Subject: Floating camera drone for anglers

Hello,

We supply tackle shops with fishing electronics under our own name. Our customers fish lakes and slow rivers from the bank and want to see what is under the water before they cast. We need a small floating drone that is steered from a phone, lowers a camera on a tether and shows the live picture. We expect to sell 4,000 a year, as a middle-priced product.

The camera must reach 25 m and be back at the hull within three minutes. On the way down we want to see the bottom coming; once there, we want to look level along it. It must also see in the dark without visible light that scares the fish, and report depth and water temperature. The phone may be 25 m from the drone. The drone must be able to move sideways, to stay over a spot.

The hull has to fit a bag pocket of 310 x 190 x 240 mm with its antennas off and the camera packed separately. The complete drone may weigh 2.3 kg. One charge must last four hours of fishing, in which it mostly lies still and drives a few minutes an hour. The hull is to be IP67. If the camera catches on a branch, the winch must not drag the drone under.

People will lift it out with a hook, so the lifting point must bear 40 N. It also tows our bait hopper: 20 N at the stern. The hopper plugs into a 4-pole M8 socket there and draws 0.5 A at battery voltage.

Anglers must be able to change the battery and take out the microSD card on the bank, without tools. Our shops do the repairs, and a broken propeller should take them a screwdriver and a few minutes.

Regards,
Product manager, angling electronics

# The design

## What the brief fixes

- **Depth.** I allow 28 m of tether for the 25 m. At 28 m the water presses with 0.28 MPa.
- **Snag.** The pull on the tether must stay below the hull's reserve buoyancy, estimated at 12 N. I set the limit at 8 N.
- **Energy.** At an average of 11 W, four hours take 44 Wh.
- **Handling.** 40 N at the lifting point is twice the weight of a 2.0 kg drone.

## Main choices

| Question | Chosen | Alternative, and why it loses |
|---|---|---|
| Moving sideways | four thrusters at 35° to the keel | two at the stern cannot push sideways |
| Where the reel runs | in a flooded bay | a dry reel needs a seal on 28 m of moving tether; the wet one needs two shaft seals |
| Holding the camera | worm gearmotor | a spur gearmotor runs back and needs a brake |
| Laying the tether | fork driven by a heart-shaped cam | a cross-cut screw needs its grooves machined; the cam groove comes out of the mould |
| Aiming the camera | gravity and a weight | a tilt motor adds mass and leads to a pod that must float |
| Battery | three 21700 cells, 10.8 V x 4.8 Ah = 52 Wh | two hold 35 Wh, 3.1 h at 11 W |

## Hull and thrusters

Two shells meet in an oval flange of 254 x 154 mm with sixteen 2.2 mm screws. A round 1.8 mm gasket lies in a groove 1.45 mm deep, a squeeze of 19%. The screw holes are 2.8 mm because two mouldings this long shrink unequally.

Each thruster's axis lies 35 mm under the seam, so its 46 mm guard is fully under water. At 35° a thruster gives 82% of its thrust forward and 57% sideways; 45° would give 71% each, and most trips are forward. With an estimated 2 N each, that is 4 x 2 x 0.82 = 6.6 N ahead. Two propellers are left-handed and two right-handed. The motors run flooded and need no shaft seal.

## Reel: enough tether, not too much pull

The drum has a 36 mm core and is 40 mm wide. Wound to 84 mm it offers π(42² − 18²) x 40 = 181 cm³. The 2.5 mm tether, 28.5 m long, fills 140 cm³ of that, or 77%, about what round cable in square rows fills. The flanges stand 4 mm above the winding.

The gearmotor turns at 60 rpm without load and is rated at 0.5 N·m. On the first layer that torque would pull 0.5 / 0.019 = 26 N and sink the hull. The controller therefore limits motor current by the layer on the drum. At 8 N the full drum needs only 8 x 0.042 = 0.34 N·m.

The shaft runs in two 8 x 16 x 5 bearings, each dry behind a lip seal. Tether power and Ethernet leave through the hollow shaft and a slip ring. A hose vents the bay under the lifting shackle, so that it floods to the waterline.

## Keeping the turns in order

Gears from the drum drive a worm and a 48-tooth cam wheel. The fork crosses its 37 mm stroke in 48 / 2 x 27 / 41 = 15.8 drum turns, or 2.3 mm a turn. The tether is 2.5 mm thick, so turns may climb; if a winding trial shows it, the gear ratio must change. A side pull of 5.5 N at 67 mm puts at least 5.5 x 67 / 19.5 = 19 N on the follower pin, so a rib joins the posts of wheel and arm.

Once the weight lands, the tether goes slack. A sprung shoe then holds the winding on the drum, and a shroud closes the flanges' rims.

## A camera that aims itself

The tether holds the pod at its rear and the weight hangs from its front, so the sinking pod looks down. When the weight lands, the pod floats level; it is estimated to be 4 g lighter than the water it displaces. Infrared lamps sit above the lens, and a sensor gives depth and temperature. The barrel's sealed wall is thinnest round the window's O-ring, 1.8 mm, and sees 0.28 x 19 / 1.8 = 3.0 MPa there.

## Pieces, materials and processes

At 4,000 a year moulds pay for nearly every plastic piece. They ask for draft, even walls (2.2 mm in the shells) and cored bosses.

| Pieces | Material | Process |
|---|---|---|
| Upper shell, card cover | ASA, for sunlight | injection moulding |
| Lower shell, stern cover, reel housing, battery cap, rotor sleeve | PC-ABS | injection moulding; lower shell also drilled |
| Battery case and floor; cell holders | PC-ABS V0; PA6 V0 | injection moulding; floor welded on |
| Pod body, window, bezel, lamp insert, bow lens | PC | injection moulding; pod body also drilled |
| Guards, motor cones, propellers, cord clamps and lids | PA6-GF30 | injection moulding |
| Bearing carriers, guide frame, shroud, idler gear | PBT-GF30 | injection moulding |
| Drum halves, worm gear, cam wheel, guide arm, shoe, fairlead, tow buckle, catch | acetal | injection moulding |
| Weight case and cap, lens shroud, lamp reflector | ABS | injection moulding; reflector chromed |
| Gaskets; socket cap, antenna boots | silicone; TPE | moulding |
| Drum shaft; worm | stainless 316; brass | turning, the shaft also milled |
| Worm shaft; idler pin | stainless 316; 304 | sawn and milled; cold headed and grooved |
| Coupler; shoe spring | sintered steel; stainless 301 | sintering; wire bending |
| Five circuit boards | FR4 | etched and soldered |

Motors, bearings, seals, slip ring, camera, radio, cells, connectors and screws are bought.

## Power and leads

With all drives at rated load the battery gives 9.7 A, behind a 15 A fuse and cells rated 20 A. Each thruster lead enters the hull through a ribbed grommet, which the guard's foot shuts in. Leads to the upper shell lie in loops, so they can be plugged before the hull closes.

## Assembly and repair

1. Thrusters go onto the lower shell.
2. The tether's root is soldered and potted in the bare drum shaft; then the drum closes round it and is wound.
3. Fairlead, guide and shroud go into the bay, then the closed reel, then the boards.
4. The vent hose and leads are joined to the upper shell, and the flange is screwed.
5. Stern cover, battery, pod and weight follow.

The battery goes into an open well from below, behind a turning catch, and seals only at its plug. Changing it never opens the hull. A propeller comes off with two M2 screws.

## Check against the brief

| Target | Verdict |
|---|---|
| 310 x 190 x 240 mm | met: 278 x 170 over the guards x 215 with the shackle raised |
| 2.3 kg | met: 2.0 kg |
| 25 m deep | reach met: 28 m of tether; the pod's seals to be tested at 0.28 MPa |
| Back in 3 min | to be tested: about 125 turns at an estimated 50 rpm, 2.5 min; down and back take 5 min, and if the buyer means both, the reel needs a faster gearmotor |
| Four hours | to be tested: 52 Wh / 11 W = 4.7 h |
| IP67 | to be tested in a tank |
| Not dragged under | to be tested: 8 N against an estimated 12 N |
| Lift 40 N | met: 20 N a lug, 4.4 MPa under the pin and about 10 MPa at the hole's edge, against about 40 MPa for ASA |
| Tow 20 N | strength met: 10 N an ear, about 2 MPa under the pin against about 50 MPa for PC-ABS; as a steady pull missed: an estimated 6.6 N ahead |
| Sideways motion | met: 4 x 2 x 0.57 = an estimated 4.6 N; staying over a spot isn't shown: the drag of wind and current must be worked out |
| View down, then level | to be tested |
| Sight in the dark | to be tested: infrared lamps, whose range in water is short; their wavelength is still to be fixed, as 850 nm glows faintly red |
| Depth and temperature | met: one sensor gives both, up to 30 bar against 2.8 |
| Picture at 25 m | to be tested, with the steering |
| Hopper socket | met: M8, 4 poles, 0.5 A allowed for |
| Battery and card without tools | met: turning catch, thumb screw |
| Propeller change | met: two M2 screws, one screwdriver |
| Middle price | not costed: pieces, moulds and assembly must be priced |

Weak spots, still open:

- The seam lies about 4 mm under water, 8 mm while the weight hangs, so the gasket is always wet. IP67 covers half an hour; the tank test must last four hours.
- The hull floats about 5° by the stern, with an estimated metacentric height of only 7 mm. Waves need a trial, and the heel under sideways thrust a sum; if either is too much, the hull needs side floats.
- The pod's 4 g of lift is little; the tether's tail could use it up. It weighs 2.6 g a metre in water, so 1.5 m is enough: the tail needs a float.
- Changing a thruster motor means opening the hull.
- There is no slack or home switch. The controller relies on the pod's depth and the motor's current. If they prove too coarse, the bay needs a switch.
- At full thrust the battery lasts half an hour (4.8 Ah / 9.7 A).
- In a few hulls the bow and stern screws may bind slightly; the first mouldings must show it, and those holes then become slots.

## Too little thrust for a 20 N hopper

A steady 20 N takes 20 / 6.6 = 3 times the thrust, so before release the drone needs larger thrusters and a larger battery, at a cost in mass and price. The 2 N thrusters can stay only if the buyer confirms that 20 N is just what the hitch must bear.

design.py (build123d, millimetres) builds the pieces and their assembly, and ends with product, the parts list, where each made piece names the folder of its shop programs. Its other words: bodies: what moves as one, the first standing still; joins: how the copies of a body hold; joints: a tree, each at 0 in the pose drawn; after: joints that move first; holds_by: the pair that keeps a setting, or hand, or load; stops: copies that meet at the end of a range; couples: gears, screws, belts and cables; followers: pushed along until they touch; springs: their two ends; cables: drawn only; order: each copy with the way it comes from, and how far; show: about six seconds of the product at work; stands: false if it is held, hung or bolted down; comes_out: pulls right out; pushed: stays until it is moved on; yearly: how many are made in a year; spec: the ratings, loads, sizes and flows of such a product; drives: what moves each axis; tools: tool points with their payload; balances: it walks, flies, swims or balances. Part 1 of 4:

FILE: design.py
import functools
import math
from bisect import bisect
from itertools import accumulate

from build123d import *


# The hull's sizes count from the middle of its seam: bow toward -y, port toward +x.
SEAM = 278
WALL = 2.2
DRAFT = 0.7
PILOT, CLEAR, HEAD_ROOM, BOSS, TALL_BOSS = 1.75, 2.4, 4.6, 4.6, 4.4  # for 2.2 thread-forming screws
SMALL_PILOT, SMALL_CLEAR = 1.3, 1.8  # for 1.6 thread-forming screws
LARGE_PILOT, LARGE_CLEAR = 2.3, 3.1  # for 2.9 thread-forming screws

# Waterlines: z, the bow's y, y and half width where the bow's curve ends, y and half width where the stern's begins, the stern's y.
DOME = [(-1, -122.2, 0, 72.2, 1, 72.2, 122.2), (11, -121, 0, 71.3, 2, 71.3, 121.3), (23, -117.4, 0, 69.2, 6, 69.2, 119),
        (34, -111.4, 0, 65.7, 12, 65.6, 115), (45, -102.4, 0, 60.5, 20, 60.2, 108), (55, -91, -1, 53.8, 30, 54, 99),
        (63, -79, -4, 46.5, 38, 47.6, 90), (69.5, -67.5, -10, 38.5, 42, 41.8, 81), (75, -59.5, -19, 31, 44, 36.4, 73),
        (81, -55.6, -26, 26.4, 45, 31.4, 67), (87, -53.8, -29, 24.6, 46, 27.6, 62), (93, -52.6, -29, 23.4, 47, 24.6, 58)]
BOWL = [(1, -122.2, 0, 72.2, 1, 72.2, 122.2), (-12, -121.2, 0, 71.4, 1, 71.4, 121.2), (-25, -119, 0, 70.2, 1, 70.2, 119),
        (-38, -115.5, 0, 68, 1, 68, 115.5), (-50, -110.8, 0, 65.2, 1, 65.2, 111), (-62, -104.4, -1, 61.2, 2, 61.2, 105),
        (-73, -97, -4, 55.8, 4, 55.8, 98), (-83, -89, -12, 48.6, 7, 48.6, 90), (-93, -79.6, -25, 39.6, 12, 39.6, 80),
        (-103, -69, -38, 29.4, 18, 29.4, 68)]
BULB = [(-26, -60, 0, 62.6, 1, 62.6, 112.5), (-38, -60, 0, 61, 1, 61, 109.4), (-50, -60, 0, 58.4, 2, 58.4, 104.8),
        (-62, -60, 0, 54.4, 5, 54.4, 98.6), (-73, -60, 0, 49, 9, 49, 91), (-83, -60, 0, 41.6, 14, 41.6, 81.5),
        (-92, -60, 0, 32.4, 19, 32.4, 68.5), (-99, -60, 0, 21, 22, 21, 50)]
TOP, KEEL, BULB_FLAT = 92, -102, -98.4
COCKPIT = [(20, 100), (27, 89), (34, 78), (43, 66), (54, 55), (66, 45.5), (81, 36), (100, 27), (135, 17)]  # y, z
STERN_STEP = [(5, -112), (9, -96), (15, -80), (25, -63), (42, -49), (62, -44), (88, -42.5), (106, -39), (120, -31), (135, -20)]  # y, z
SCOOP = [(97, -8), (88, -14), (82.4, -22), (79.6, -31), (78.7, -43), (77.9, -60), (76.8, -90)]  # out from the middle, z
SCOOP_RIBS = (-26, 26)  # in the scoop's roof, along the thruster's axis

# Flange: its ellipse, and rings measured inward from that.
FLANGE_X, FLANGE_Y = 77, 127
FLANGE_UP, FLANGE_DOWN = 7, 7.5
SCREW_RING, GROOVE_RING, RIM_RING = 3.1, 6.35, 8.2
FLANGE_CLEAR, FLANGE_HEAD_ROOM, FLANGE_SEAT, TAB_PLAY = 2.8, 4.8, 2 - FLANGE_DOWN, 0.3  # the shells may shrink unequally
SCREW_LAND, GUSSET_FOOT = FLANGE_HEAD_ROOM / 2 + 1.1, -18  # along the flange from a screw to its pockets; under the seam
FLANGE_SCREWS = (0, 20, 30, 57, 90)  # degrees round a quarter of the ellipse
FLANGE_POCKETS = (4, 2, 5, 5)  # between one screw and the next
TAB_ANGLES, GUSSET_ANGLES = (20, 57), (0, 30, 90)
GROOVE_WIDTH, GROOVE_DEPTH, GASKET_WIDTH, GASKET_HEIGHT = 2.1, 1.45, 1.4, 1.8

# Fittings of the upper shell.
ANTENNA_X, ANTENNA_Y, TOWER_Z, ANTENNA_LENGTH = 26.5, 90, 53.5, 136
ANTENNA_R, BOOT_R, BOOT_SHOULDER, BOOT_HEIGHT = 5.6, 8, 8.5, 11.5
TOWER = [(ANTENNA_X, ANTENNA_Y, 9.5), (22, 50, 5), (41, 56, 5)]  # circles that its outline runs round
BUTTON_Y, BUTTON_Z = 41, 88.4
SOCKET_Y, SHELF_Z = 104, 22
SHELF = [(0, SOCKET_Y, 9), (-19, 121, 3), (19, 121, 3)]
RIB_XS, BLEND = (-9.6, -3.2, 3.2, 9.6), 1.5
LAMP_Y, LAMP_Z, LAMP_RECESS = -84, 48.5, 24
CARD_Y, CARD_SEAT, CARD_FLOOR, THUMB_Y, CARD_COVER, EAR_Y = -29, 91, 84, -49, 2, -51.4
CARD_BORE, CARD_GROOVE = 29.7, (27.3, -1.9, -3.9)  # the groove's root, top and bottom
CARD_BOARD_Z, CARD_POSTS = 78.4, [(-12, -13), (12, -13), (0, THUMB_Y)]
CARD_SOCKET, RESET_BUTTON, CARD_PLUG = (0, -33), (0, -19.5), (0, -7.5)
SHACKLE_Y, SHACKLE_Z, LUG_X, LUG_HOLE = 22, 96, 4.6, 2.7
GPS_Y, VENT_Y = 4, 20
BUCKLE_Y, BUCKLE_Z, BUCKLE_PIN, LENGTH = 131.5, -3.5, 2, 278
BUCKLE_PLAY = 2.25

# Thrusters: out from the middle square to their axes, along their axes, and under the seam.
THRUST_ANGLE, THRUST_OUT, THRUST_ALONG, THRUST_Z = 35, 103.5, 44, -35
CORNERS = [(1, -1), (-1, 1), (-1, -1), (1, 1)]
GUARD_R, GUARD_LENGTH, HUB_R = 23, 23, 9.5
FOOT_X, FOOT, FOOT_SCREW_Z, LEAD_Z, LEAD_WAY = 23.5, (6.2, 21), 16, 7.6, 2.8
GROMMET_SEAT, GROMMET_MOUTH, LEAD_WALL, LEAD_HOLE = (5, 3), 5.8, 5.2, 3.2  # the seat's diameter and depth
SEAT_HOLES = [(-FOOT_SCREW_Z, LARGE_PILOT, 8), (FOOT_SCREW_Z, LARGE_PILOT, 8), (LEAD_Z, LEAD_HOLE, LEAD_WALL + 1.2)]  # along the seat, diameter, depth
MOTOR_BACK, MOTOR_FRONT, MOTOR_SCREW_R, PROP_SCREW_R = 9.7, -8, 5.5, 4.6
MOTOR_BEARINGS = (MOTOR_BACK - 3, -5.6)
MOTOR_SHAFT, MOTOR_SHAFT_END, MOTOR_GROOVE = 2.99, 11.2, (1.9, 0.55)  # it slides into its 683 bearings; groove for a DIN 6799 clip
CONE_SEAT, PROP_SEAT = 14, -10
BLADE = [(8.6, 0, 8.6, 6, 1.9), (14.5, 0.6, 8.2, 3.6, 1.6), (20.2, 2, 5.6, 1.9, 1.3)]  # radius, sweep, width, rise, thickness
BLADE_Z, BLADE_TURNS = -2.5, (25, 145, 265)

# Reel and tether guide. Their bay lies so far to starboard that it balances the gearmotor, and their x counts from its middle
BAY_X = -7.5
DRUM_Y, DRUM_Z, DRUM_CORE, DRUM_FLANGE, DRUM_PLAIN, DRUM_GEARED, DRUM_FLOOR, DRUM_SCREW_R = -28, -20, 18, 46, 22.5, 17.5, 2.6, 12.2
TETHER_D, TETHER_Y, TETHER_BEND, TETHER_GRIP, WOUND_R, CORES_D, CORES_BEND = 2.5, -7, 7.5, 2.3, 42, 1.5, 4.5
ANCHOR_X, ANCHOR_TURN = 9, 130  # the tether's root leaves the shaft straight, then bends onto the core
SHAFT_D, SHAFT_TRACK, SHAFT_MIDDLE, DRIVE_FLAT, LEAD_IN = 7.99, 10, 12, 3, (0.4, 1.5)
COLLAR_D, COLLAR_HALF, COLLAR_FLAT = 16, 2.5, 6.4
SHAFT_SHOULDER, TRACK_END, DRIVE_START, SHAFT_END, SHAFT_BORE, SHAFT_BORE_END, SHAFT_CROSS_HOLE = 6, 11.9, 17.5, 22, 4.5, 2, 3.3
ROOT_SOCKET, ROOT_PLUG, ROOT_PINS = (SHAFT_END - 2.5, SHAFT_END + 3), (SHAFT_END + 3.8, SHAFT_END + 8), (1.3, 0.6)  # the ends of each half; the pins' circle and diameter
SEAL_X, BEARING_X, HOOD_R, HOOD_X, CARRIER_X, GEARBOX_X, GEARBOX_PILOT, RING_X = 6.4, 12, 47, 26, 32, 35, 12, 40
ROTOR_D, ROTOR_X, SLEEVE_D, SLEEVE_END = 7.8, RING_X - 4.5, 11, RING_X - 0.5
CARRIER_GLAND, CARRIER_LEAD_IN = (24.2, 2.8), (0.5, 1.4)  # for a 21 x 2 O-ring: diameter and width; rise and run
CARRIER_SCREWS, GEARBOX_SCREWS, RING_SCREWS = [(-19.5, 6), (0, -19.5), (19.5, 6)], [(-9, 24), (9, 24)], [(-19, 0), (19, 0)]
GEARBOX_HOLES = [*GEARBOX_SCREWS, (-9, -9), (9, -9)]  # the 370 gearbox's M3 holes, 18 x 33
COUPLER_D, COUPLER_STEP, COUPLER_END = 12.6, SHAFT_END + 0.2, CARRIER_X - 0.5
SEAT_Z, SEAT_X, SEAT_Y, HOOD_FLANGE, BAY_CORNERS = -47, 30.5, 51.5, 4.6, {1: (11, 1), -1: (16, 6)}  # radii of seal and hood on each side
SEAT_LINE = [(side * (SEAT_X - r), DRUM_Y + end * (SEAT_Y - r), r) for side, (r, _) in BAY_CORNERS.items() for end in (1, -1)]
HOOD_SCREWS = [(27, 28), (-19, 29), (-38, 2), (-38, -54), (-7, -85.5), (19, -85.5), (36.5, -62)]
SPIGOT_Y, SPIGOT_Z, SPIGOT_D, SPIGOT_LENGTH, VENT_D = -14, 15.5, 4.5, 7, 2.5  # for a 4 x 6 hose
HOSE_BEND = 12
HOSE_BOW = [(-55, SPIGOT_Y, SPIGOT_Z), (-43, -12, 57), (-18, -54, 61), (19, -60, 62), (22, -27, 68), (-15, -27, 69), (-15, 6, 70), (0, VENT_Y, 70.5)]  # from the middle of the hull
DRUM_TEETH, GEAR_TEETH, WHEEL_TEETH, WORM_MODULE, WORM_LEAD, WORM_LENGTH = 41, 27, 48, 0.8, 2.5, 14
GEAR_X, GEAR_WIDTH, CHEEK_XS, CHEEK = -24.2, 3.6, (25.6, -24.8), 2.3
IDLER_SHOULDER, IDLER_JOURNAL, IDLER_HEAD, IDLER_SEAT = -24.9, (4, 3.4), (8, 1), (2.85, 1.9)  # diameter and length of each step
WORM_SHAFT_D, WORM_SHAFT_LENGTH, WORM_FLAT, WORM_FLAT_LENGTH = 25.4 * 5 / 32, 55, 1.5, 7.3
WORM_Y, WORM_Z, WORM_PITCH_R, WORM_BORE = -23.5, -78.5, 4, 4
WHEEL_Y = WORM_Y - WORM_PITCH_R - WHEEL_TEETH * WORM_MODULE / 2 - 0.1
ARM_X, ARM_Y, ARM_Z, ARM_PLATE, ARM_HUB, ARM_REACH, ARM_STROKE = (DRUM_PLAIN - DRUM_GEARED) / 2, -70, -73, 3, 7, 67, 37
GUIDE_BORE, GUIDE_POST = 5, 4.8  # cam wheel and arm turn on posts of the frame
POST_RIB, POST_RIB_HEIGHT = 1.5, 9  # it holds the two posts apart against the follower's thrust
FOLLOWER, FOLLOWER_D, CAM_HEIGHT, FORK = (-10.7, 16.3), 2.5, 3.7, (60, 78)  # follower and fork from the arm's pivot
SKID, SKID_HEIGHT = (49, 53), 1.7  # on the arm's rib: it slides under the shroud's floor when the tether lifts the fork
THROAT, FLARE, FLARE_HEIGHT, FAIRLEAD_BAR = 3.2, 6.5, 5.3, (2.2, 3)  # over the flare the tether bends at 3.1 diameters, by up to 54 degrees
FRAME_Z, THROAT_Z = -96, KEEL + FLARE
SHROUD_R, SHROUD_WALL, SHROUD_HALF, SHROUD_SIDE, SHROUD_FLOOR = DRUM_FLANGE + 0.8, 1.5, (DRUM_PLAIN + DRUM_GEARED) / 2 - 0.1, 2.3, (8, 19)  # the floor's ends, in degrees aft of straight down
DECK_Z, DECK, SHROUD_TAB, SHROUD_SCREWS = SEAT_Z - 2.7, 1.6, 6.5, [(ARM_X + x, 16.8) for x in (-11, 11)]
SHOE_Y, SHOE_Z, SHOE_REACH, SHOE_PLATE, SHOE_NOSE, SHOE_PIN, SHOE_SWING = -71.5, -56, 46, 1.8, 2.5, (3, 45), (-4, 32)
SHOE_PIN_HOLE, SHOE_KNURL = 3.04, (3.14, 2.5)  # the knurl's diameter and length
SHOE_WINDOW = (5.5, 11)  # round the spring: half its width, and its length
SHOE_EARS = (2.5, 1.9)  # beside the spring's coil: their width, and how near they come to the pin's axis
SPRING_WIRE, SPRING_R, SPRING_PITCH, SPRING_COILS, SPRING_LEGS, SPRING_FREE = 0.9, 2.4, 1, 8, (8, 13), -78  # fitted, it is wound tighter: 1.5 N on the full drum, 0.9 N on its core
KEEL_SCREWS, OUTLET_Y, OUTLET, LABEL_Y = [(-16, -57), (16, -57)], -15, (39, 34), -50  # from the middle of the hull

# Battery, its well and the stern cover.
BATTERY_Y, BATTERY_R, BATTERY_FLOOR, BATTERY_TOP, CAP_SCREW_R = 57, 25.5, -73, 6, 17.5
CAP_JOINTS, KEY_HALF, KEY_HEIGHT = (-80, -82, -82), 2.3, 2  # the odd boss lets the cap on one way only
WELL_TOP, PLUG_Z, CASE_WALL, CELL_R = 7.2, 18.4, 1.3, 12.63
CELL_D, CELL_LENGTH, CELL_BUTTON, STRIP = 21.1, 70.2, 0.7, 0.15  # 21700
HOLDER_R, HOLDER_HEIGHT, HOLDER_LEDGE = 23.05, 6, (20.3, 0.85)  # where the ledges begin, and their thickness
CELL_Z = BATTERY_FLOOR + HOLDER_LEDGE[1]
CELL_TOP = CELL_Z + CELL_LENGTH
PROTECTION_Z = CELL_TOP + 1.5  # on a 2 mm foam pad, which the welded floor keeps squeezed
DIRECTOR = (24.75, 0.54, 0.45)  # the floor's energy director: radius, width, height
NECK_D, NECK_TOP, NECK_GROOVE = 16.8, 14.6, (14, 13.1, 10.4)  # the groove's root, top and bottom
PLUG_D, PLUG_FLAT, PLUG_SCREWS, CONTACTS = 10, 4.4, [(-11.2, 0), (11.2, 0)], [(0, -2.5), (0, 2.5)]
COVER_WALL, COVER_SCREWS, COVER_JOINT, NOTCH_Z = 2, [(-33, 52), (33, 52)], -52.5, -77
SLOTS = [(22, -90, -76, 29), (30, -86, -68, 33), (38, -80, -61, 37), (46, -73, -56, 40), (54, -66, -53, 41)]  # y, from z, to z, inner x
CATCH_Y, CATCH_SLEEVE, CATCH_TURN = 26.3, 2, 180
DETENT_R, DETENT_BALL, DETENT_DEPTH, STOP_R, STOP_LUG = 5.5, 4, 0.7, 2.9, 60

# Boards
BOARD_Z, BOARD_Y, BOARD_SIZE = 36, -25, (76, 88)
BOARD_POSTS = [(x, y) for x in (-24, 16) for y in (-58, 8)]
RADIO_Z, RADIO_POSTS = 29, [(-20, BATTERY_Y), (20, BATTERY_Y)]
PLUGS = {"battery": (0, 12.5), "thruster 1": (33.5, -47), "thruster 2": (-33.5, -3), "thruster 3": (-33.5, -47), "thruster 4": (33.5, -3),
         "reel": (33.5, -25), "tether": (-33.5, -25), "lamp": (-13, -65), "radio": (-16.5, 15), "gps": (14, 15),
         "button": (-32, 15.2), "socket": (32, 15.2)}

POD_AHEAD, POD_Z, POD_YAW = 168, 140.5, -6
POD_R, POD_LENGTH, POD_BORE = 19, 53, 16.15
HUMP_Y, HUMP_TAIL, HUMP_BLEND = 32, (48, 11, 8, 11), 2
HUMP = [(0, HUMP_Y, 11.5, 15), (9, 31.9, 11.3, 14.8), (18, 30.9, 11, 14.5), (27, 27, 10.6, 14.1), (35, 21.6, 10, 13.5), (43, 15.8, 9.2, 12.6)]  # z, the crown's centre and radius, half width at the foot
BEZEL_SCREW, BEZEL_Z, INSERT_SCREWS = 15, -3.4, [(-9.2, 21.6), (9.2, 21.6)]
FIN_Y, FIN_GAP, FIN_OUT, FIN_HOLES = -26, 2.1, 4.1, (21, 30, 50.5)
POD_PLUG_Y, POD_PLUG_Z, SENSOR_Y = 14.5, 58, -1
WINDOW_GLAND, WINDOW_LEAD_IN = (34.4, 2.3), (0.4, 1.1)  # for a 32 x 1.5 O-ring: diameter and width; rise and run
POD_SOCKET_FLAT, POD_SOCKET_STEP, POD_SOCKET_END, POD_SOCKET_GROOVE = 2.8, 53.8, 45.5, (6.4, 56.3, 54.9)  # the groove's root, top and bottom
POD_CEILING, SENSOR_SEAT, SENSOR_D, SENSOR_FLAT, SENSOR_GLAND = POD_LENGTH - 2.6, POD_LENGTH + 1.2, 6, 2.6, (8.4, 0.8)  # for a 6 x 1 O-ring
CAMERA_Z, POD_BOARD_Z, POD_POST_X, POD_KEY, IR_GLASS_Z, IR_BOARD_Z = 17, 33.2, 11, (2, 14), 4.5, 9.5
INSERT_PLATE, LAMP_GLAND, LAMP_BORE, GLAND_Z = 2, 17.6, 15.4, (6, 8.2)  # for a 15 x 1.5 O-ring
INSERT_LEAD_IN, INSERT_BLEND = (0.4, 1.1), 0.3  # rise and run; the radius on its edges
WIRE_HOLE, WIRE_HOLE_D = ((0, 24.3, 13.5), (0, -0.7, 0.7)), 2.5
POD_PLUGS = {"tether": (0, -7), "sensor": (0, 5), "camera": (0, 9.8), "lamps": (0, -10)}  # on the pod's board
CLAMP_REACH, CLAMP_R, SPOUT, CLAMP_HALF, CLAMP_CAP = 11.5, 5.5, TETHER_BEND, 4.6, 7.1
CLAMP_SEAT, CLAMP_PEG, CLAMP_GROOVE = 5.4, (5.6, 0), ((CLAMP_REACH + SPOUT, SPOUT), 175, 100)  # the groove's centre, start and turn
WEIGHT_R, WEIGHT_TOP, WEIGHT_PIN, WEIGHT_SCREW_R = 9.7, 52.5, 62.5, 10.3
PIN_HOLE, PIN_D, PIN_GROOVE, PIN_LENGTH, PIN_HEAD, PIN_EYE, RING_R = 3, 2.9, 8.5, 10.6, (5, 5.2), 3.6, 5.5
PIN_BALL, PIN_BALL_AT = 1.5, (1.05, 0, -8.95)
PIN_EYE_D, CLIP_GROOVE = 1.6, (2.3, 0.65)  # groove for a DIN 6799 clip

CUT, COMMON = Mode.SUBTRACT, Mode.INTERSECT
FLIP = Rot(180, 0, 0)
ON_BASE = (Align.CENTER, Align.CENTER, Align.MIN)


def slope(degrees):
    return math.tan(math.radians(degrees))


def post(d, z0, z1, draft=0.0, mode=Mode.ADD):
    """A round boss or hole at each active location: d across at z0, narrowing by the draft toward z1."""
    height = abs(z1 - z0)
    with Locations(Pos(0, 0, z0) * (FLIP if z1 < z0 else Pos())):
        if draft:
            Cone(d / 2, d / 2 - height * slope(draft), height, align=ON_BASE, mode=mode)
        else:
            Cylinder(d / 2, height, align=ON_BASE, mode=mode)


def spun(*points, mode=Mode.ADD):
    """Revolves (radius, z) corners about Z. A list in place of a corner is a smooth curve from the corner before it."""
    edges, here = [], Vector(points[0][0], 0, points[0][1])
    for step in (*points[1:], points[0]):
        run = [Vector(r, 0, z) for r, z in (step if isinstance(step, list) else [step])]
        if (run[-1] - here).length > 1e-6:
            edges.append(Edge.make_line(here, run[0]) if len(run) == 1 else Edge.make_three_point_arc(here, *run) if len(run) == 2 else Edge.make_spline([here, *run]))
        here = run[-1]
    add(Solid.revolve(Face(Wire(edges)), 360, Axis.Z), mode=mode)


def outline(points):
    return Wire.make_polygon([Vector(*p) for p in points])


def prism(points, plane, start, end):
    """A polygon on the plane, drawn out from start to end along its normal."""
    return Solid.extrude(plane.offset(start) * Face(outline(points)), plane.z_dir * (end - start))


def wedge(*levels):
    """A drafted block through rectangles (z, x0, x1, y0, y1)."""
    return Solid.make_loft([outline([(x0, y0, z), (x1, y0, z), (x1, y1, z), (x0, y1, z)]) for z, x0, x1, y0, y1 in levels], ruled=True)


def belt(circles, z=0.0, grow=0.0):
    """The outline that runs round circles (x, y, radius), each grown by the same amount."""
    middle = sum((Vector(x, y) for x, y, _ in circles), Vector()) / len(circles)
    ring = sorted(((Vector(x, y, z), r + grow) for x, y, r in circles), key=lambda c: math.atan2(c[0].Y - middle.Y, c[0].X - middle.X))
    pairs = list(zip(ring, ring[1:] + ring[:1]))
    normals = [math.atan2((b - a).Y, (b - a).X) - math.acos((ra - rb) / (b - a).length) for (a, ra), (b, rb) in pairs]
    on = lambda centre, r, angle: centre + Vector(math.cos(angle), math.sin(angle)) * r
    edges = []
    for k, ((a, ra), (b, rb)) in enumerate(pairs):
        before, after = normals[k - 1], normals[k]
        edges.append(Edge.make_three_point_arc(on(a, ra, before), on(a, ra, before + (after - before) % math.tau / 2), on(a, ra, after)))
        edges.append(Edge.make_line(on(a, ra, after), on(b, rb, after)))
    return Wire(edges)


def pad(circles, z0, z1, draft=0.0, grow=0.0):
    """That outline from z0 to z1, narrowing by the draft."""
    if not draft:
        return Solid.extrude(Face(belt(circles, z0, grow)), (0, 0, z1 - z0))
    return Solid.make_loft([belt(circles, z0, grow), belt(circles, z1, grow - abs(z1 - z0) * slope(draft))], ruled=True)


def rounded_box(half_x, half_y, radius, y=0.0):
    return [(sx * (half_x - radius), y + sy * (half_y - radius), radius) for sx in (1, -1) for sy in (1, -1)]


def oval(*levels):
    """The flange's ellipse through levels (z, ring)."""
    wires = [Wire([Edge.make_ellipse(FLANGE_Y - ring, FLANGE_X - ring, Plane((0, 0, z), (0, 1, 0), (0, 0, 1)))]) for z, ring in levels]
    if len({ring for _, ring in levels}) == 1:
        return Solid.extrude(Face(wires[0]), (0, 0, levels[1][0] - levels[0][0]))
    return Solid.make_loft(wires, ruled=True)


def on_flange(angle, ring, z=0.0, along=0.0):
    """A point of that ring, moved along it by some millimetres."""
    a, b, t = FLANGE_X - ring, FLANGE_Y - ring, math.radians(angle)
    t += along / math.hypot(a * math.sin(t), b * math.cos(t))
    return Vector(a * math.cos(t), b * math.sin(t), z)


def quartered(angles):
    return sorted({turn % 360 for a in angles for turn in (a, 180 - a, 180 + a, -a)})


def flange_block(levels):
    """A block on the flange through levels (z, outer ring, inner ring, (angle, along) at its start and at its end)."""
    return Solid.make_loft([outline([on_flange(a, outer, z, p), on_flange(b, outer, z, q), on_flange(b, inner, z, q), on_flange(a, inner, z, p)])
                            for z, outer, inner, (a, p), (b, q) in levels], ruled=True)


def flange_pockets(height):
    """The drain pockets between the flange's ribs; they widen away from the seam."""
    pockets, screws = [], quartered(FLANGE_SCREWS)
    for start, end, count in zip(screws, screws[1:] + [360], (FLANGE_POCKETS + FLANGE_POCKETS[::-1]) * 2):
        for k in range(count):
            a, b = start + (end - start) * k / count, start + (end - start) * (k + 1) / count
            p, q = 0.8 if k else SCREW_LAND, 0.8 if k < count - 1 else SCREW_LAND
            ease = abs(height) * slope(DRAFT + 0.3)
            pockets.append(flange_block([(-math.copysign(0.2, height), 1.4, 4.15, (a, p), (b, -q)), (height, 1.4 - ease, 4.15 + 4 * ease, (a, p - ease), (b, ease - q))]))
    return pockets


def flange_tabs(play, z0):
    """The tabs that locate one shell on the other, or with play their notches."""
    return [flange_block([(z, 0.1 - 8 * play, 1.2 + play, (a, -1.6 - play), (a, 1.6 + play)) for z in (z0, 2 + play)]) for a in quartered(TAB_ANGLES)]


def waterline(z, front, y1, w1, y2, w2, back):
    """Points at even steps round a level section of the hull."""
    turns = [k * math.pi / 120 for k in range(61)]
    fine = [Vector(w2 * math.sin(t), y2 + (back - y2) * math.cos(t), z) for t in turns]
    fine += [Vector(w2 + (w1 - w2) * math.sin(t) ** 2, y2 + (y1 - y2) * t / turns[-1], z) for t in turns[1:-1]]
    fine += [Vector(w1 * math.cos(t), y1 + (front - y1) * math.sin(t), z) for t in turns]
    run = [0, *accumulate((b - a).length for a, b in zip(fine, fine[1:]))]
    spots = [(bisect(run, s := run[-1] * k / 18) - 1, s) for k in range(1, 18)]
    side = [fine[i] + (fine[i + 1] - fine[i]) * ((s - run[i]) / (run[i + 1] - run[i])) for i, s in spots]
    return [fine[0], *side, fine[-1], *(Vector(-p.X, p.Y, z) for p in reversed(side))]


def lofted(rows, inset):
    """A smooth solid through waterlines, its skin moved inward by the inset."""
    net = [waterline(*row) for row in rows]
    last, count, wires = len(net) - 1, len(net[0]), []
    for i, ring in enumerate(net):
        moved = []
        for k, p in enumerate(ring):
            up = net[min(i + 1, last)][k] - net[max(i - 1, 0)][k]
            q = p + (ring[(k + 1) % count] - ring[k - 1]).cross(up if up.Z > 0 else -up).normalized() * inset
            moved.append(q + up * ((p.Z - q.Z) / up.Z) if i in (0, last) else q)
        wires.append(Wire([Edge.make_spline(moved, periodic=True, parameters=list(range(count + 1)))]))
    return Solid.make_loft(wires)


def shifted(points, distance):
    """A curve's points, moved to its left."""
    line = [Vector(*p) for p in points]
    ways = [(line[min(k + 1, len(line) - 1)] - line[max(k - 1, 0)]).normalized() for k in range(len(line))]
    return [p + Vector(-w.Y, w.X) * distance for p, w in zip(line, ways)]


def beyond(points, distance, corner, plane=Plane.YZ, reach=130):
    """All that lies between a shifted curve and a far corner, drawn out to both sides of the plane."""
    line = shifted(points, distance)
    rest = [line[-1], Vector(corner[0], line[-1].Y), Vector(*corner), Vector(line[0].X, corner[1]), line[0]]
    face = Face(Wire([Edge.make_spline(line), *(Edge.make_line(a, b) for a, b in zip(rest, rest[1:]))]))
    return Solid.extrude(plane.offset(-reach) * face, plane.z_dir * 2 * reach)


def gear(teeth, module, backlash):
    """An involute spur gear's face, 20 degrees, with a tooth on +X."""
    pitch, angle = teeth * module / 2, math.radians(20)
    base, tip, root = pitch * math.cos(angle), pitch + module, pitch - 1.25 * module
    involute = lambda r: math.tan(a := math.acos(min(base / r, 1))) - a
    half = lambda r: (math.pi * module / 2 - backlash) / (2 * pitch) + involute(pitch) - involute(r)
    at = lambda r, turn: Vector(r * math.cos(turn), r * math.sin(turn))
    edges, step = [], math.tau / teeth
    for turn in (k * step for k in range(teeth)):
        rising, falling = ([at(r, turn + side * half(r)) for r in (root, pitch, tip)] for side in (-1, 1))
        edges += [Edge.make_three_point_arc(*rising), Edge.make_line(rising[2], falling[2]), Edge.make_three_point_arc(*falling[::-1]),
                  Edge.make_line(falling[0], at(root, turn + step - half(root)))]
    return Face(Wire(edges))


def flatted(d, flat, z0, z1):
    """A shaft or bore with a flat toward +X."""
    return Solid.make_cylinder(d / 2, z1 - z0, Plane.XY.offset(z0)) & Solid.make_box(d, 2 * d, z1 - z0, Plane((flat - d, -d, z0)))


def drafted_flat(d, flat, z0, z1):
    """A moulded bore with a flat toward +X: these sizes at z0, widening toward z1."""
    ease = abs(z1 - z0) * slope(0.55)
    bore = Solid.make_cone(d / 2, d / 2 + ease, abs(z1 - z0), Plane((0, 0, z0), (1, 0, 0), (0, 0, z1 - z0)))
    return bore & wedge((z0, -d, flat, -d, d), (z1, -d, flat + ease, -d, d))


def gland(size, lead_in, mouth, way, mode=CUT):
    """The bore for an O-ring, which goes in that way along Z through a lead-in. Its mate's step pushes it past the lead-in."""
    (d, width), (rise, run) = size, lead_in
    floor = mouth + way * (run + width)
    spun((0, mouth), (d / 2 + rise, mouth), (d / 2, mouth + way * run), (d / 2, floor), (0, floor), mode=mode)


def flare(radius, z, heights):
    """(r, z) points on a bell mouth whose throat lies at z; a smaller radius gives its outer wall."""
    return [(THROAT / 2 + FLARE - math.sqrt(radius ** 2 - h ** 2), z + h) for h in heights]


def bend_groove(centre, start, turn, d=TETHER_GRIP):
    """The groove that grips the tether along a bend about that centre."""
    return Pos(*centre) * Rot(0, 0, start) * Solid.make_torus(TETHER_BEND, d / 2, major_angle=turn)


def thruster_plane(sx, sy):
    """A thruster's middle: X toward the hull, Z along its axis toward the motor's end."""
    c, s = math.cos(math.radians(THRUST_ANGLE)), math.sin(math.radians(THRUST_ANGLE))
    out, along = Vector(sx * c, sy * s), Vector(-sx * s, sy * c)
    return Plane(out * THRUST_OUT + along * THRUST_ALONG + Vector(0, 0, THRUST_Z), -out, -along)


def seat_plane(sx, sy):
    """The seat of a thruster's foot: X along its axis, Z out of the hull."""
    plane = thruster_plane(sx, sy)
    return Plane(plane.from_local_coords((FOOT_X, 0, 0)), plane.z_dir, -plane.x_dir)


def scoop_plane(sx, sy):
    """Upright through the middle of the hull and square to a thruster's axis: X outward, Y up."""
    out = -thruster_plane(sx, sy).x_dir
    return Plane((0, 0, 0), out, out.cross(Vector(0, 0, 1)))


def under_thruster(sx, sy):
    """Z up through a thruster's seat at the seam's height: X out of the hull."""
    seat = seat_plane(sx, sy)
    return Plane((seat.origin.X, seat.origin.Y, 0), seat.z_dir, (0, 0, 1))


def idler_centre():
    """Where the idler meshes with both the drum's gear and the worm's, across the reel's axis."""
    worm, a, b = Vector(DRUM_Z - WORM_Z, WORM_Y - DRUM_Y), (DRUM_TEETH + GEAR_TEETH) / 2 + 0.1, GEAR_TEETH + 0.1
    turn = math.degrees(math.acos((a * a + worm.length ** 2 - b * b) / (2 * a * worm.length)))
    return (worm.normalized() * a).rotate(Axis.Z, -turn), worm


def meshed(turn, teeth, way, mate_teeth):
    """How far a gear is turned whose mate, turned so far, lies against that way."""
    toward = math.degrees(math.atan2(way.Y, way.X))
    return toward + 180 + ((toward - turn) * teeth + 180) / mate_teeth


def shoe_angles():
    """How the pressure shoe lies with its nose on the full drum, and how its spring's leg lies under the edge of its window."""
    axis, edge = Vector(DRUM_Y - SHOE_Y, DRUM_Z - SHOE_Z), Vector(SHOE_WINDOW[1], -SHOE_PLATE / 2)
    tilt = math.atan2(axis.Y, axis.X) - math.acos((axis.length ** 2 + SHOE_REACH ** 2 - (WOUND_R + SHOE_NOSE) ** 2) / (2 * axis.length * SHOE_REACH))
    return math.degrees(tilt), math.degrees(tilt + math.atan2(edge.Y, edge.X) - math.asin((SPRING_R + SPRING_WIRE / 2) / edge.length))


IDLER, WORM = idler_centre()
SHOE_TILT, LEG_TILT = shoe_angles()
SPRING_TURN = 360 * SPRING_COILS + 90 - LEG_TILT
IDLER_Y, IDLER_Z = DRUM_Y + IDLER.Y, DRUM_Z - IDLER.X
LAMP = Plane((0, LAMP_Y, LAMP_Z), (1, 0, 0), (0, -1, 0))
BAY = Pos(BAY_X, 0)
REEL_SIDES = [Plane((0, DRUM_Y, DRUM_Z), (0, 0, -1), (side, 0, 0)) for side in (1, -1)]
SPIGOT = Plane((-HOOD_X - 1.3, SPIGOT_Y, SPIGOT_Z), z_dir=(-1, 0, 0))
NIPPLE = Plane((0, VENT_Y, TOP - WALL), z_dir=(0, 0, -1))
POD_SOCKET = Pos(0, POD_PLUG_Y)
ARM_SWING = math.degrees(math.atan(ARM_STROKE / 2 / ARM_REACH))


# ---- Hull

@functools.cache
def upper_body(inset):
    """The upper shell's outside, or with an inset what lies so far under it."""
    with BuildPart() as body:
        add(lofted(DOME, inset))
        split(bisect_by=Plane.XY.offset(TOP - inset), keep=Keep.BOTTOM)
        add(beyond(COCKPIT, -inset, (140, 110)), mode=CUT)
        if not inset:
            fillet([e for e in body.edges() if e.bounding_box().min.Z > 15 and e.length > 60], 2.5)
        towers = [pad([(side * x, y, r) for x, y, r in TOWER], TOWER_Z - inset, 21, -3, -inset) for side in (1, -1)]
        for boss in (*towers, pad([(0, BUTTON_Y, 13), (0, BUTTON_Y - 22, 13.5)], BUTTON_Z + 0.6 - 1.25 * inset, 48, -3, -inset)):
            add(boss if inset else boss.fillet(BLEND, boss.edges().group_by(Axis.Z)[-1]))
        if not inset:
            cockpit = body.faces().filter_by(GeomType.EXTRUSION).sort_by(SortBy.AREA)[-1]
            fillet(cockpit.inner_wires().edges(), BLEND - 0.3)
        add(pad(SHELF, SHELF_Z - inset, 40, -2, inset), mode=CUT)
        with Locations(LAMP):
            post(LAMP_RECESS + 2 * inset, -inset, 40, -1.5, CUT)
        if not inset:
            fillet([e for e in body.edges(Select.LAST) if e.geom_type == GeomType.BSPLINE and e.center().Y < LAMP_Y - 1], BLEND)
        else:
            half = LAMP_RECESS / 2 + inset - 0.4
            add(wedge((LAMP_Z - 2, -half, half, -125, LAMP_Y + inset), (LAMP_Z + 20, -half - 1.5, half + 1.5, -125, LAMP_Y + inset + 0.4)), mode=CUT)
            add(wedge((CARD_SEAT - inset, -30, 30, -60, CARD_Y + 20), (TOP, -30, 30, -60, CARD_Y + 21)), mode=CUT)
            add(wedge((CARD_SEAT - 1.5 - inset, -6, 6, -60, THUMB_Y), (TOP, -6.1, 6.1, -60, THUMB_Y + 0.1)), mode=CUT)
            with Locations((0, CARD_Y)):
                post(CARD_BORE + 2 * inset, CARD_FLOOR - inset * 0.9, TOP, -2, CUT)
    return body.part


def card_well():
    r = CARD_BORE / 2
    with BuildPart() as well:
        with Locations((0, CARD_Y)):
            post(36.3, CARD_SEAT, TOP + 1)
            spun((0, CARD_SEAT), (r + 0.5, CARD_SEAT), (r + 0.03, CARD_SEAT - 1.2), (r - 0.03, CARD_FLOOR), (0, CARD_FLOOR))
        add(pad([(0, THUMB_Y + 2, 3.15), (0, EAR_Y, 3.15)], CARD_SEAT, TOP + 1))
        add(wedge((CARD_SEAT - 1.5, -4, 4, -60, EAR_Y - 0.2), (TOP + 1, -4.2, 4.2, -60, EAR_Y)))  # a nail gets under the cover's ear
        with Locations((0, THUMB_Y)):
            post(3, CARD_SEAT, CARD_SEAT - 4.6)
    return well.part


def spigot():
    r = SPIGOT_D / 2
    spun((0, -0.5), (r + 0.08, -0.5), (r, SPIGOT_LENGTH - 1), (r - 0.35, SPIGOT_LENGTH), (0, SPIGOT_LENGTH))
    post(VENT_D, -3, SPIGOT_LENGTH, mode=CUT)

def make_upper_shell():
    with BuildPart() as room:
        add(upper_body(WALL))
        add(oval((-2, RIM_RING - 0.03), (100, RIM_RING + 1.5)), mode=COMMON)
        with Locations(*CARD_POSTS):
            post(BOSS, CARD_BOARD_Z + 1.6, TOP, -DRAFT, CUT)
        add(pad([(0, THUMB_Y, 1.8), (0, THUMB_Y + 3, 1.8)], CARD_FLOOR - 1.5, TOP, -DRAFT), mode=CUT)  # joins the front post to the card's well
    with BuildPart() as flange:
        add(oval((0, 0), (FLANGE_UP, 0.12), (2 * FLANGE_UP, 7.4)))
        add(flange_pockets(2 * FLANGE_UP) + flange_tabs(TAB_PLAY, -1), mode=CUT)
        with Locations(*(on_flange(a, SCREW_RING) for a in quartered(FLANGE_SCREWS))):
            post(PILOT, 0, 2 * FLANGE_UP, mode=CUT)
    with BuildPart() as shell:
        add(upper_body(0))
        split(bisect_by=Plane.XY, keep=Keep.TOP)
        add(flange.part)
        ramp = Solid.make_box(40, 30, 60, Plane((-20, 60, 10))).cut(beyond(COCKPIT, 0.9, (140, 110))) & beyond(COCKPIT, -1, (140, 110))
        add([ramp & Solid.make_box(3, 40, 60, Plane((x - 1.5, 55, 10))) for x in RIB_XS])
        lug = [(SHACKLE_Y, SHACKLE_Z, 3), (SHACKLE_Y - 12, TOP - 0.6, 0.8), (SHACKLE_Y + 3.6, BUTTON_Z + 0.4, 1)]
        for side in (1, -1):
            cheek = wedge((80, side * (LUG_X - 2.2), side * (LUG_X + 0.1), 0, 40), (100, side * (LUG_X - 1.9), side * (LUG_X - 0.2), 0, 40))
            add((Plane.YZ * pad(lug, -10, 10)) & cheek)
        add(room.part, mode=CUT)
        add(card_well(), mode=CUT)
        with Locations(NIPPLE):  # the reel's bay breathes here, under the shackle's pin
            spigot()
        with Locations(CARD_SOCKET):
            Box(16, 17, 2 * (CARD_FLOOR + 0.5), mode=CUT)
        with Locations(RESET_BUTTON):
            post(4.5, CARD_FLOOR + 0.5, CARD_FLOOR - 3, mode=CUT)
        with Locations(*CARD_POSTS):
            post(PILOT, CARD_BOARD_Z + 1.6, CARD_BOARD_Z + 7.1, mode=CUT)
        with Locations((0, BUTTON_Y)):
            post(19, BUTTON_Z, BUTTON_Z + 0.6, mode=CUT)
            post(12.2, BUTTON_Z, BUTTON_Z - 4, mode=CUT)
        with Locations((ANTENNA_X, ANTENNA_Y), (-ANTENNA_X, ANTENNA_Y)):
            post(6.5, TOWER_Z, TOWER_Z - 4, mode=CUT)  # RP-SMA bulkhead, 1/4-36
        with Locations((0, SOCKET_Y)):
            post(8.2, SHELF_Z, SHELF_Z - 4, mode=CUT)  # M8 panel socket
        with Locations(LAMP):
            post(12.1, 0, -4, mode=CUT)
        with Locations(Plane.YZ * Pos(SHACKLE_Y, SHACKLE_Z)):
            post(LUG_HOLE, -6, 6, mode=CUT)
    return shell.part


def channel(corner, inset):
    """The groove that runs down from under a thruster's guard."""
    half = 12 + inset
    return under_thruster(*corner) * wedge((THRUST_Z - 11 + inset, -3.6 - inset, 20, -half, half), (KEEL, -11 - inset, 20, -half - 1.2, half + 1.2))


@functools.cache
def lower_body(inset):
    """The lower shell's outside, or with an inset what lies so far within it."""
    with BuildPart() as body:
        add(lofted(BOWL, inset))
        split(bisect_by=Plane.XY.offset(KEEL + inset), keep=Keep.TOP)
        add(beyond(STERN_STEP, inset, (140, -120)), mode=CUT)
        if not inset:
            fillet([e for e in body.edges() if e.bounding_box().max.Z < -20 and e.length > 70], 3.5)
        for corner in CORNERS:
            add(beyond(SCOOP, -inset, (110, -2), scoop_plane(*corner)), mode=CUT)
        add([channel(corner, inset) for corner in CORNERS if corner[1] < 0], mode=CUT)
    return body.part


def battery_key(z0, z1, play=0.0):
    """The rib that lets the battery in one way only, or with play its groove."""
    levels = [(z, play - (z - BATTERY_FLOOR) * slope(0.55)) for z in (z0, z1)]
    return wedge(*((z, -KEY_HALF - more, KEY_HALF + more, BATTERY_R - 1.1, BATTERY_R + KEY_HEIGHT + more) for z, more in levels))


def battery_well(inset):
    """The room for the battery, or with an inset that far into its wall."""
    r, mouth = NECK_D / 2 + 0.2 + inset, WELL_TOP + inset
    with BuildPart() as well:
        with Locations(Pos(0, BATTERY_Y) * Rot(0, 0, 45)):
            post(2 * (BATTERY_R - 0.45 + inset), mouth, -70, -0.55)
            spun((0, mouth), (r + 0.55, mouth), (r + 0.04, mouth + 1.3), (r - 0.06, PLUG_Z + inset), (0, PLUG_Z + inset))
        add(Pos(0, BATTERY_Y) * battery_key(-70, mouth, 0.3 + inset))
    return well.part


def seat_ring(z0, z1, width, draft=0.0):
    """A band along the seal of the reel housing."""
    return pad(SEAT_LINE, z0, z1, -draft, width / 2) - pad(SEAT_LINE, z0, z1, draft, -width / 2)


def outlet(grow=0.0):
    return pad(rounded_box(OUTLET[0] / 2, OUTLET[1] / 2, 2, OUTLET_Y), FRAME_Z, KEEL - 1, -2, grow)


def outlet_notches():
    """Two in the outlet's rim hold the fairlead's bars, and a third drains the bay."""
    (thick, high), side, front = FAIRLEAD_BAR, OUTLET[0] / 2, OUTLET_Y - OUTLET[1] / 2
    bars = [wedge(*((z, s * (side - 0.5), s * (side + 2.5), TETHER_Y - half, TETHER_Y + half) for z, half in ((FRAME_Z - high, thick + 0.03), (FRAME_Z, thick + 0.08)))) for s in (1, -1)]
    return [*bars, wedge((KEEL + WALL, -4, 4, front - 2.5, front + 0.5), (FRAME_Z, -4.2, 4.2, front - 2.5, front + 0.5))]


def shroud_ledges():
    """Two ribs on the bay's front wall carry the drum's shroud, and take its tab between them."""
    wall, ease = DRUM_Y - SEAT_Y, (DECK_Z - KEEL) * slope(0.55)
    middles = (BAY_X + ARM_X + side * (SHROUD_TAB + 1) for side in (1, -1))
    return [wedge((DECK_Z, x - 0.7, x + 0.7, wall, wall + 4), (KEEL, x - 0.7 - ease, x + 0.7 + ease, wall, wall + 4 + ease)) for x in middles]


def grommet_boss(corner):
    """It thickens the wall behind a thruster's lead, so that the grommet's seat has a floor."""
    under = under_thruster(*corner)
    along = LEAD_Z * seat_plane(*corner).x_dir.dot(under.y_dir)
    return under * pad([(x, along + y, 2) for x in (2 - LEAD_WALL, 0) for y in (-2, 2)], THRUST_Z + 4, THRUST_Z - 12, -0.55)


def lower_moulding():
    """The lower shell before it is drilled."""
    with BuildPart() as room:
        add(lower_body(WALL))
        add(oval((2, RIM_RING - 0.03), (-110, RIM_RING + 1.5)), mode=COMMON)
        add(BAY * seat_ring(SEAT_Z, KEEL, 1.7, 0.55), mode=CUT)
        with Locations(BAY), Locations(*HOOD_SCREWS):
            post(TALL_BOSS, SEAT_Z - 1, KEEL, -0.55, CUT)
        with Locations(BAY), Locations(*SHROUD_SCREWS):
            post(TALL_BOSS, DECK_Z, KEEL, -0.55, CUT)
        add(shroud_ledges(), mode=CUT)
        add(outlet(1.8), mode=CUT)
        with Locations(*KEEL_SCREWS):
            post(HEAD_ROOM + 3.2, FRAME_Z, KEEL, -2, CUT)
        for corner in CORNERS:
            add([under_thruster(*corner) * pad([(-7.4, t, 2.5), (0, t, 2.5)], THRUST_Z + 3, THRUST_Z - 50, -0.55) for t in (-FOOT_SCREW_Z, FOOT_SCREW_Z)], mode=CUT)
            add(grommet_boss(corner), mode=CUT)
    with BuildPart() as flange:
        add(oval((0, 0), (-FLANGE_DOWN, 0.12)))
        add(flange_pockets(-FLANGE_DOWN - 0.2), mode=CUT)
        add(flange_tabs(0, -1))
        ear = [(FLANGE_Y - 1.9, 0), (BUCKLE_Y + 3, 0), (BUCKLE_Y + 2.8, -6.6), (FLANGE_Y - 1.8, -6.6)]
        for side in (1, -1):
            add(prism(ear, Plane.YZ, -20, 20) & wedge((0, side * 7.1, side * 10.6, 120, 140), (-7, side * 7.2, side * 10.5, 120, 140)))
    with BuildPart() as shell:
        add(lower_body(0))
        split(bisect_by=Plane.XY, keep=Keep.BOTTOM)
        add(flange.part)
        with Locations(*(on_flange(a, SCREW_RING) for a in quartered(FLANGE_SCREWS))):  # each head's room runs out in the hull's side
            post(FLANGE_CLEAR, FLANGE_SEAT, 0, mode=CUT)
            post(FLANGE_HEAD_ROOM, FLANGE_SEAT, GUSSET_FOOT, -0.55, CUT)
        near, far = FLANGE_HEAD_ROOM / 2 + 0.15, SCREW_LAND - 0.05
        add([flange_block([(0.5 - FLANGE_DOWN, 1.6, 6.4, (a, near), (a, far)), (GUSSET_FOOT, 6.3, 7.4, (a, near + 0.15), (a, far - 0.15))]) for a in quartered(GUSSET_ANGLES)])
        half = FOOT[1] + 0.2
        seat = wedge((THRUST_Z - FOOT[0] - 0.2, -3, -0.12, -half, half), (THRUST_Z + 8.4, -1.2, 0.03, -half - 0.2, half + 0.2))
        add([under_thruster(*corner) * seat - beyond(STERN_STEP, 0.05, (140, -120)) for corner in CORNERS])
        ribs = [wedge((-14, 1, 6.8, y - 0.65, y + 0.65), (-18, 1, 6.4, y - 0.55, y + 0.55), (-22.5, 1, 1.8, y - 0.45, y + 0.45)) for y in SCOOP_RIBS]
        add([under_thruster(*corner) * rib for corner in CORNERS for rib in ribs])
        with Locations(*COVER_SCREWS):
            post(BOSS, COVER_JOINT, COVER_JOINT + 8, -DRAFT)
        add(room.part, mode=CUT)
        add(battery_well(WALL) - beyond(STERN_STEP, WALL / 2, (140, -120)))
        with Locations(*RADIO_POSTS):
            post(TALL_BOSS, RADIO_Z, WELL_TOP + 1, -DRAFT)
        with Locations((0, BATTERY_Y)), Locations(*PLUG_SCREWS):
            post(TALL_BOSS, PLUG_Z + WALL, WELL_TOP + 1, -DRAFT)
            post(PILOT, PLUG_Z + WALL, PLUG_Z + WALL - 6, mode=CUT)
        add(battery_well(0), mode=CUT)
        add(oval((-GROOVE_DEPTH, GROOVE_RING - GROOVE_WIDTH / 2), (1, GROOVE_RING - GROOVE_WIDTH / 2))
            - oval((-2, GROOVE_RING + GROOVE_WIDTH / 2), (2, GROOVE_RING + GROOVE_WIDTH / 2)), mode=CUT)
        add([outlet(), *outlet_notches()], mode=CUT)
        with Locations((0, LABEL_Y, KEEL)):
            Box(24, 20, 0.6, mode=CUT)
        with Locations(*KEEL_SCREWS):
            post(HEAD_ROOM, FRAME_Z - 2, KEEL, -DRAFT, CUT)
            post(CLEAR, FRAME_Z, KEEL, mode=CUT)
        with Locations(BAY), Locations(*HOOD_SCREWS):
            post(PILOT, SEAT_Z - 1, SEAT_Z - 7.2, mode=CUT)
        with Locations(BAY), Locations(*SHROUD_SCREWS):
            post(PILOT, DECK_Z, DECK_Z - 6, mode=CUT)
        with Locations(*RADIO_POSTS):
            post(PILOT, RADIO_Z, RADIO_Z - 12, mode=CUT)
        with Locations(*COVER_SCREWS):
            post(PILOT, COVER_JOINT, COVER_JOINT + 5.2, mode=CUT)
        add(Pos(0, BATTERY_Y) * flatted(PLUG_D + 0.1, PLUG_FLAT + 0.05, PLUG_Z, PLUG_Z + 4), mode=CUT)
    return shell.part


def make_lower_shell():
    with BuildPart() as shell:
        add(lower_moulding())
        with Locations(Plane.YZ * Pos(BUCKLE_Y, BUCKLE_Z)):
            post(BUCKLE_PIN, -12, 12, mode=CUT)
        for along, d, depth in SEAT_HOLES:
            with Locations(*(seat_plane(*corner) * Pos(along, 0) for corner in CORNERS)):
                post(d, 1, -depth, mode=CUT)
        r, mouth, floor = GROMMET_SEAT[0] / 2, GROMMET_MOUTH / 2, -GROMMET_SEAT[1]
        with Locations(*(seat_plane(*corner) * Pos(LEAD_Z, 0) for corner in CORNERS)):  # the guard's foot shuts the grommet in against this seat's floor
            spun((0, 1), (mouth, 1), (mouth, 0), (r, r - mouth), (r, floor), (0, floor - r * slope(31)), mode=CUT)
    return shell.part


def make_main_gasket():
    """Its section is round, so it seals however it is twisted. Its nibs are wider than the groove and keep it there."""
    plane = Plane((0, 0, 0), (0, 1, 0), (0, 0, 1))
    halves = [Edge.make_ellipse(FLANGE_Y - GROOVE_RING, FLANGE_X - GROOVE_RING, plane, start, start + 180) for start in (0, 180)]
    with BuildPart() as gasket:
        with BuildSketch(Plane(halves[0] @ 0, (0, 0, 1), halves[0] % 0)):
            Circle(GASKET_HEIGHT / 2)
        sweep(path=Wire(halves))
        with Locations(*(half @ ((k + 0.5) / 12) for half in halves for k in range(12))):
            post(GROOVE_WIDTH + 0.3, -0.4, 0.4)
    return gasket.part


@functools.cache
def bulb_body(inset):
    """The bulge under the stern that its cover and the battery's cap share."""
    with BuildPart() as body:
        add(lofted(BULB, inset))
        split(bisect_by=Plane.XY.offset(BULB_FLAT + inset), keep=Keep.TOP)
    return body.part


def finger_notches(inset):
    return [pad([(math.copysign(25, x), y, 9), (x + math.copysign(5, x), y, 3.4)], NOTCH_Z + inset, KEEL, -3, inset) for x, y in COVER_SCREWS]


def slots(side, stock):
    return [Plane.YZ * pad([(y, z0, 1.6), (y, z1, 1.6)], side * x, side * 80, -DRAFT, -stock) for y, z0, z1, x in SLOTS]


def catch_stop(turn, width, z0, z1):
    """The arc of the catch's lug, or with a turn that of its groove."""
    arc = Edge.make_circle(STOP_R, start_angle=270 - turn - STOP_LUG / 2, end_angle=270 + STOP_LUG / 2)
    with BuildPart() as stop:
        with BuildSketch(Plane.XY.offset(z0)):
            SlotArc(arc, width)
        extrude(amount=z1 - z0)
    return stop.part


def stern_cover(stock):
    """The stern cover, with that much stock on the sides of its slots."""
    with BuildPart() as room:
        add(bulb_body(COVER_WALL))
        add([channel(corner, COVER_WALL) for corner in CORNERS if corner[1] > 0] + finger_notches(COVER_WALL), mode=CUT)
        with Locations((0, BATTERY_Y)):
            post(2 * BATTERY_R + 4.8, NOTCH_Z + 4, KEEL, -DRAFT, CUT)
            add(battery_key(KEEL, NOTCH_Z + 4, 0.3 + COVER_WALL), mode=CUT)
        with Locations(*COVER_SCREWS):
            post(HEAD_ROOM + 3, COVER_JOINT, NOTCH_Z, -DRAFT, CUT)
        with Locations((0, CATCH_Y)):
            post(BOSS + 0.6, BULB_FLAT + 7.5, BULB_FLAT, -DRAFT, CUT)
            post(2 * STOP_R + 4.6, BULB_FLAT + 3.2, BULB_FLAT, -DRAFT, CUT)
            with Locations((DETENT_R, 0)):
                post(7.8, BULB_FLAT + 7.5, BULB_FLAT, -DRAFT, CUT)
    with BuildPart() as cover:
        add(bulb_body(0))
        add([channel(corner, 0) for corner in CORNERS if corner[1] > 0], mode=CUT)
        add(room.part, mode=CUT)
        add(beyond(STERN_STEP, -0.1, (140, -120)), mode=COMMON)
        with Locations((0, BATTERY_Y)):
            post(2 * BATTERY_R + 0.6, NOTCH_Z + 5, KEEL, -DRAFT, CUT)
        add(finger_notches(0) + slots(1, stock) + slots(-1, stock) + [Pos(0, BATTERY_Y) * battery_key(KEEL, NOTCH_Z + 5, 0.3)], mode=CUT)
        with Locations(*COVER_SCREWS):
            post(HEAD_ROOM, COVER_JOINT - 2, NOTCH_Z - 1, -DRAFT, CUT)
            post(CLEAR, COVER_JOINT, COVER_JOINT - 2, mode=CUT)
        with Locations((0, CATCH_Y)):
            post(PILOT, BULB_FLAT, BULB_FLAT + 6, mode=CUT)
            add(catch_stop(CATCH_TURN, 2.2, BULB_FLAT, BULB_FLAT + 1.6), mode=CUT)
            with Locations((DETENT_R, 0)):  # for a 5 mm ball plunger
                post(4.94, BULB_FLAT, BULB_FLAT + 6.1, mode=CUT)
                post(5.8, BULB_FLAT, BULB_FLAT + 1, mode=CUT)
    return cover.part


def make_stern_cover():
    return stern_cover(0)


def make_card_cover():
    r, root, top, bottom = CARD_BORE / 2 - 0.2, CARD_GROOVE[0] / 2, *CARD_GROOVE[1:]
    with BuildPart() as cover:
        spun((0, 0), (12.1, 0), (12.2, -5.2), (r - 0.4, -5.2), (r, -4.6), (r, bottom), (root, bottom), (root, top), (r, top), (r, 0),
             (18, 0), (18, CARD_COVER - 0.5), (17.5, CARD_COVER), (0, CARD_COVER))
        add(pad([(0, THUMB_Y + 4 - CARD_Y, 3), (0, EAR_Y - CARD_Y, 3)], 0, CARD_COVER))
        with Locations((0, THUMB_Y - CARD_Y)):
            post(2.2, 0, CARD_COVER, mode=CUT)
    return cover.part


def make_lamp_reflector():
    with BuildPart() as reflector:
        spun((3.4, -5.5), (5.95, -5.5), (6, 0), (9, 0), (9, 2.2), (8.4, 2.8), (7.3, 2.8), (7.3, 1.5), (5.6, 1.5), (4.6, -0.5))
    return reflector.part


def make_lamp_lens():
    with BuildPart() as lens:
        spun((0, 0), (7.25, 0), (7.25, 1.3), [(4, 2.6), (0.5, 3.1)], (0, 3.1))
    return lens.part


def make_socket_cap():
    with BuildPart() as cap:
        add(pad([(x, y - SOCKET_Y, r) for x, y, r in SHELF], 0, 1.6, grow=-0.4))
        add(Pos(0, -SOCKET_Y) * oval((-1, 8.8), (3, 8.8)), mode=COMMON)
        add(pad([(0, 0, 7.2), (0, 3, 7.2)], 0, 7.5, 4))
        fillet(cap.edges().group_by(Axis.Z)[-1], 1.2)
        add(wedge((0, -1.5, 1.5, 9, 16.5), (2.6, -1.4, 1.4, 9, 16.3)))
        spun((0, 0), (5.6, 0), (5.6, 1.7), (3.9, 1.7), (3.9, 5.9), (0, 5.9), mode=CUT)
    return cap.part


def make_antenna_boot():
    """It grips the antenna's foot and keeps spray out of its thread."""
    grip = ANTENNA_R - 0.1
    with BuildPart() as boot:
        spun((grip + 0.7, 0), (BOOT_R, 0), (BOOT_R - 0.15, BOOT_SHOULDER), (grip + 0.9, BOOT_HEIGHT), (grip, BOOT_HEIGHT), (grip + 0.06, BOOT_SHOULDER - 3))
    return boot.part


def make_tow_buckle():
    end = LENGTH - FLANGE_Y - BUCKLE_Y
    with BuildPart() as buckle:
        add(pad([(-9, 4.8, 1.5), (9, 4.8, 1.5), (-3, end - 7.5, 7.5), (3, end - 7.5, 7.5)], -2.1, 2.1, 1))
        add(wedge((-2.1, -7, 7, FLANGE_Y - BUCKLE_Y + 0.1, 5), (2.1, -6.9, 6.9, FLANGE_Y - BUCKLE_Y + 0.18, 5)))
        add(pad([(-5.5, 8.6, 1.5), (5.5, 8.6, 1.5), (-3, end - 7.4, 4), (3, end - 7.4, 4)], -2.1, 2.1, -1), mode=CUT)
        with Locations(Plane.YZ):
            post(BUCKLE_PLAY, -8, 8, mode=CUT)
    return buckle.part


# ---- Battery

def make_battery_case():
    narrow, neck, root, top, bottom = BATTERY_R - (BATTERY_TOP - BATTERY_FLOOR) * slope(0.52), NECK_D / 2, NECK_GROOVE[0] / 2, *NECK_GROOVE[1:]
    with BuildPart() as case:
        spun((BATTERY_R - CASE_WALL, BATTERY_FLOOR), (BATTERY_R, BATTERY_FLOOR), (narrow, BATTERY_TOP - 1), (narrow - 1, BATTERY_TOP), (neck + 0.05, BATTERY_TOP),
             (neck, bottom), (root, bottom), (root, top), (neck, top), (neck, NECK_TOP - 0.6), (neck - 0.5, NECK_TOP), (0, NECK_TOP), (0, NECK_TOP - 2),
             (5.3, NECK_TOP - 2), (5.4, BATTERY_TOP - 1.5), (HOLDER_R - 0.6, BATTERY_TOP - 1.5), (HOLDER_R + 0.2, BATTERY_TOP - 2.3),
             (HOLDER_R + 0.32, CELL_TOP - HOLDER_HEIGHT - 1), (narrow - CASE_WALL + 0.15, CELL_TOP - HOLDER_HEIGHT - 5))  # the bore narrows round the upper cell holder
        add(flatted(PLUG_D + 0.1, PLUG_FLAT + 0.05, NECK_TOP - 2, NECK_TOP), mode=CUT)
        add(battery_key(BATTERY_FLOOR, BATTERY_TOP - 2))
        with Locations((0, BATTERY_R + 0.35)):
            post(1.6, BATTERY_FLOOR, BATTERY_FLOOR + 2, mode=CUT)
    return case.part


def cap_screws():
    """Where each of the cap's bosses meets the floor's."""
    return [Rot(0, 0, 120 * k) * Pos(0, CAP_SCREW_R, z) for k, z in enumerate(CAP_JOINTS)]
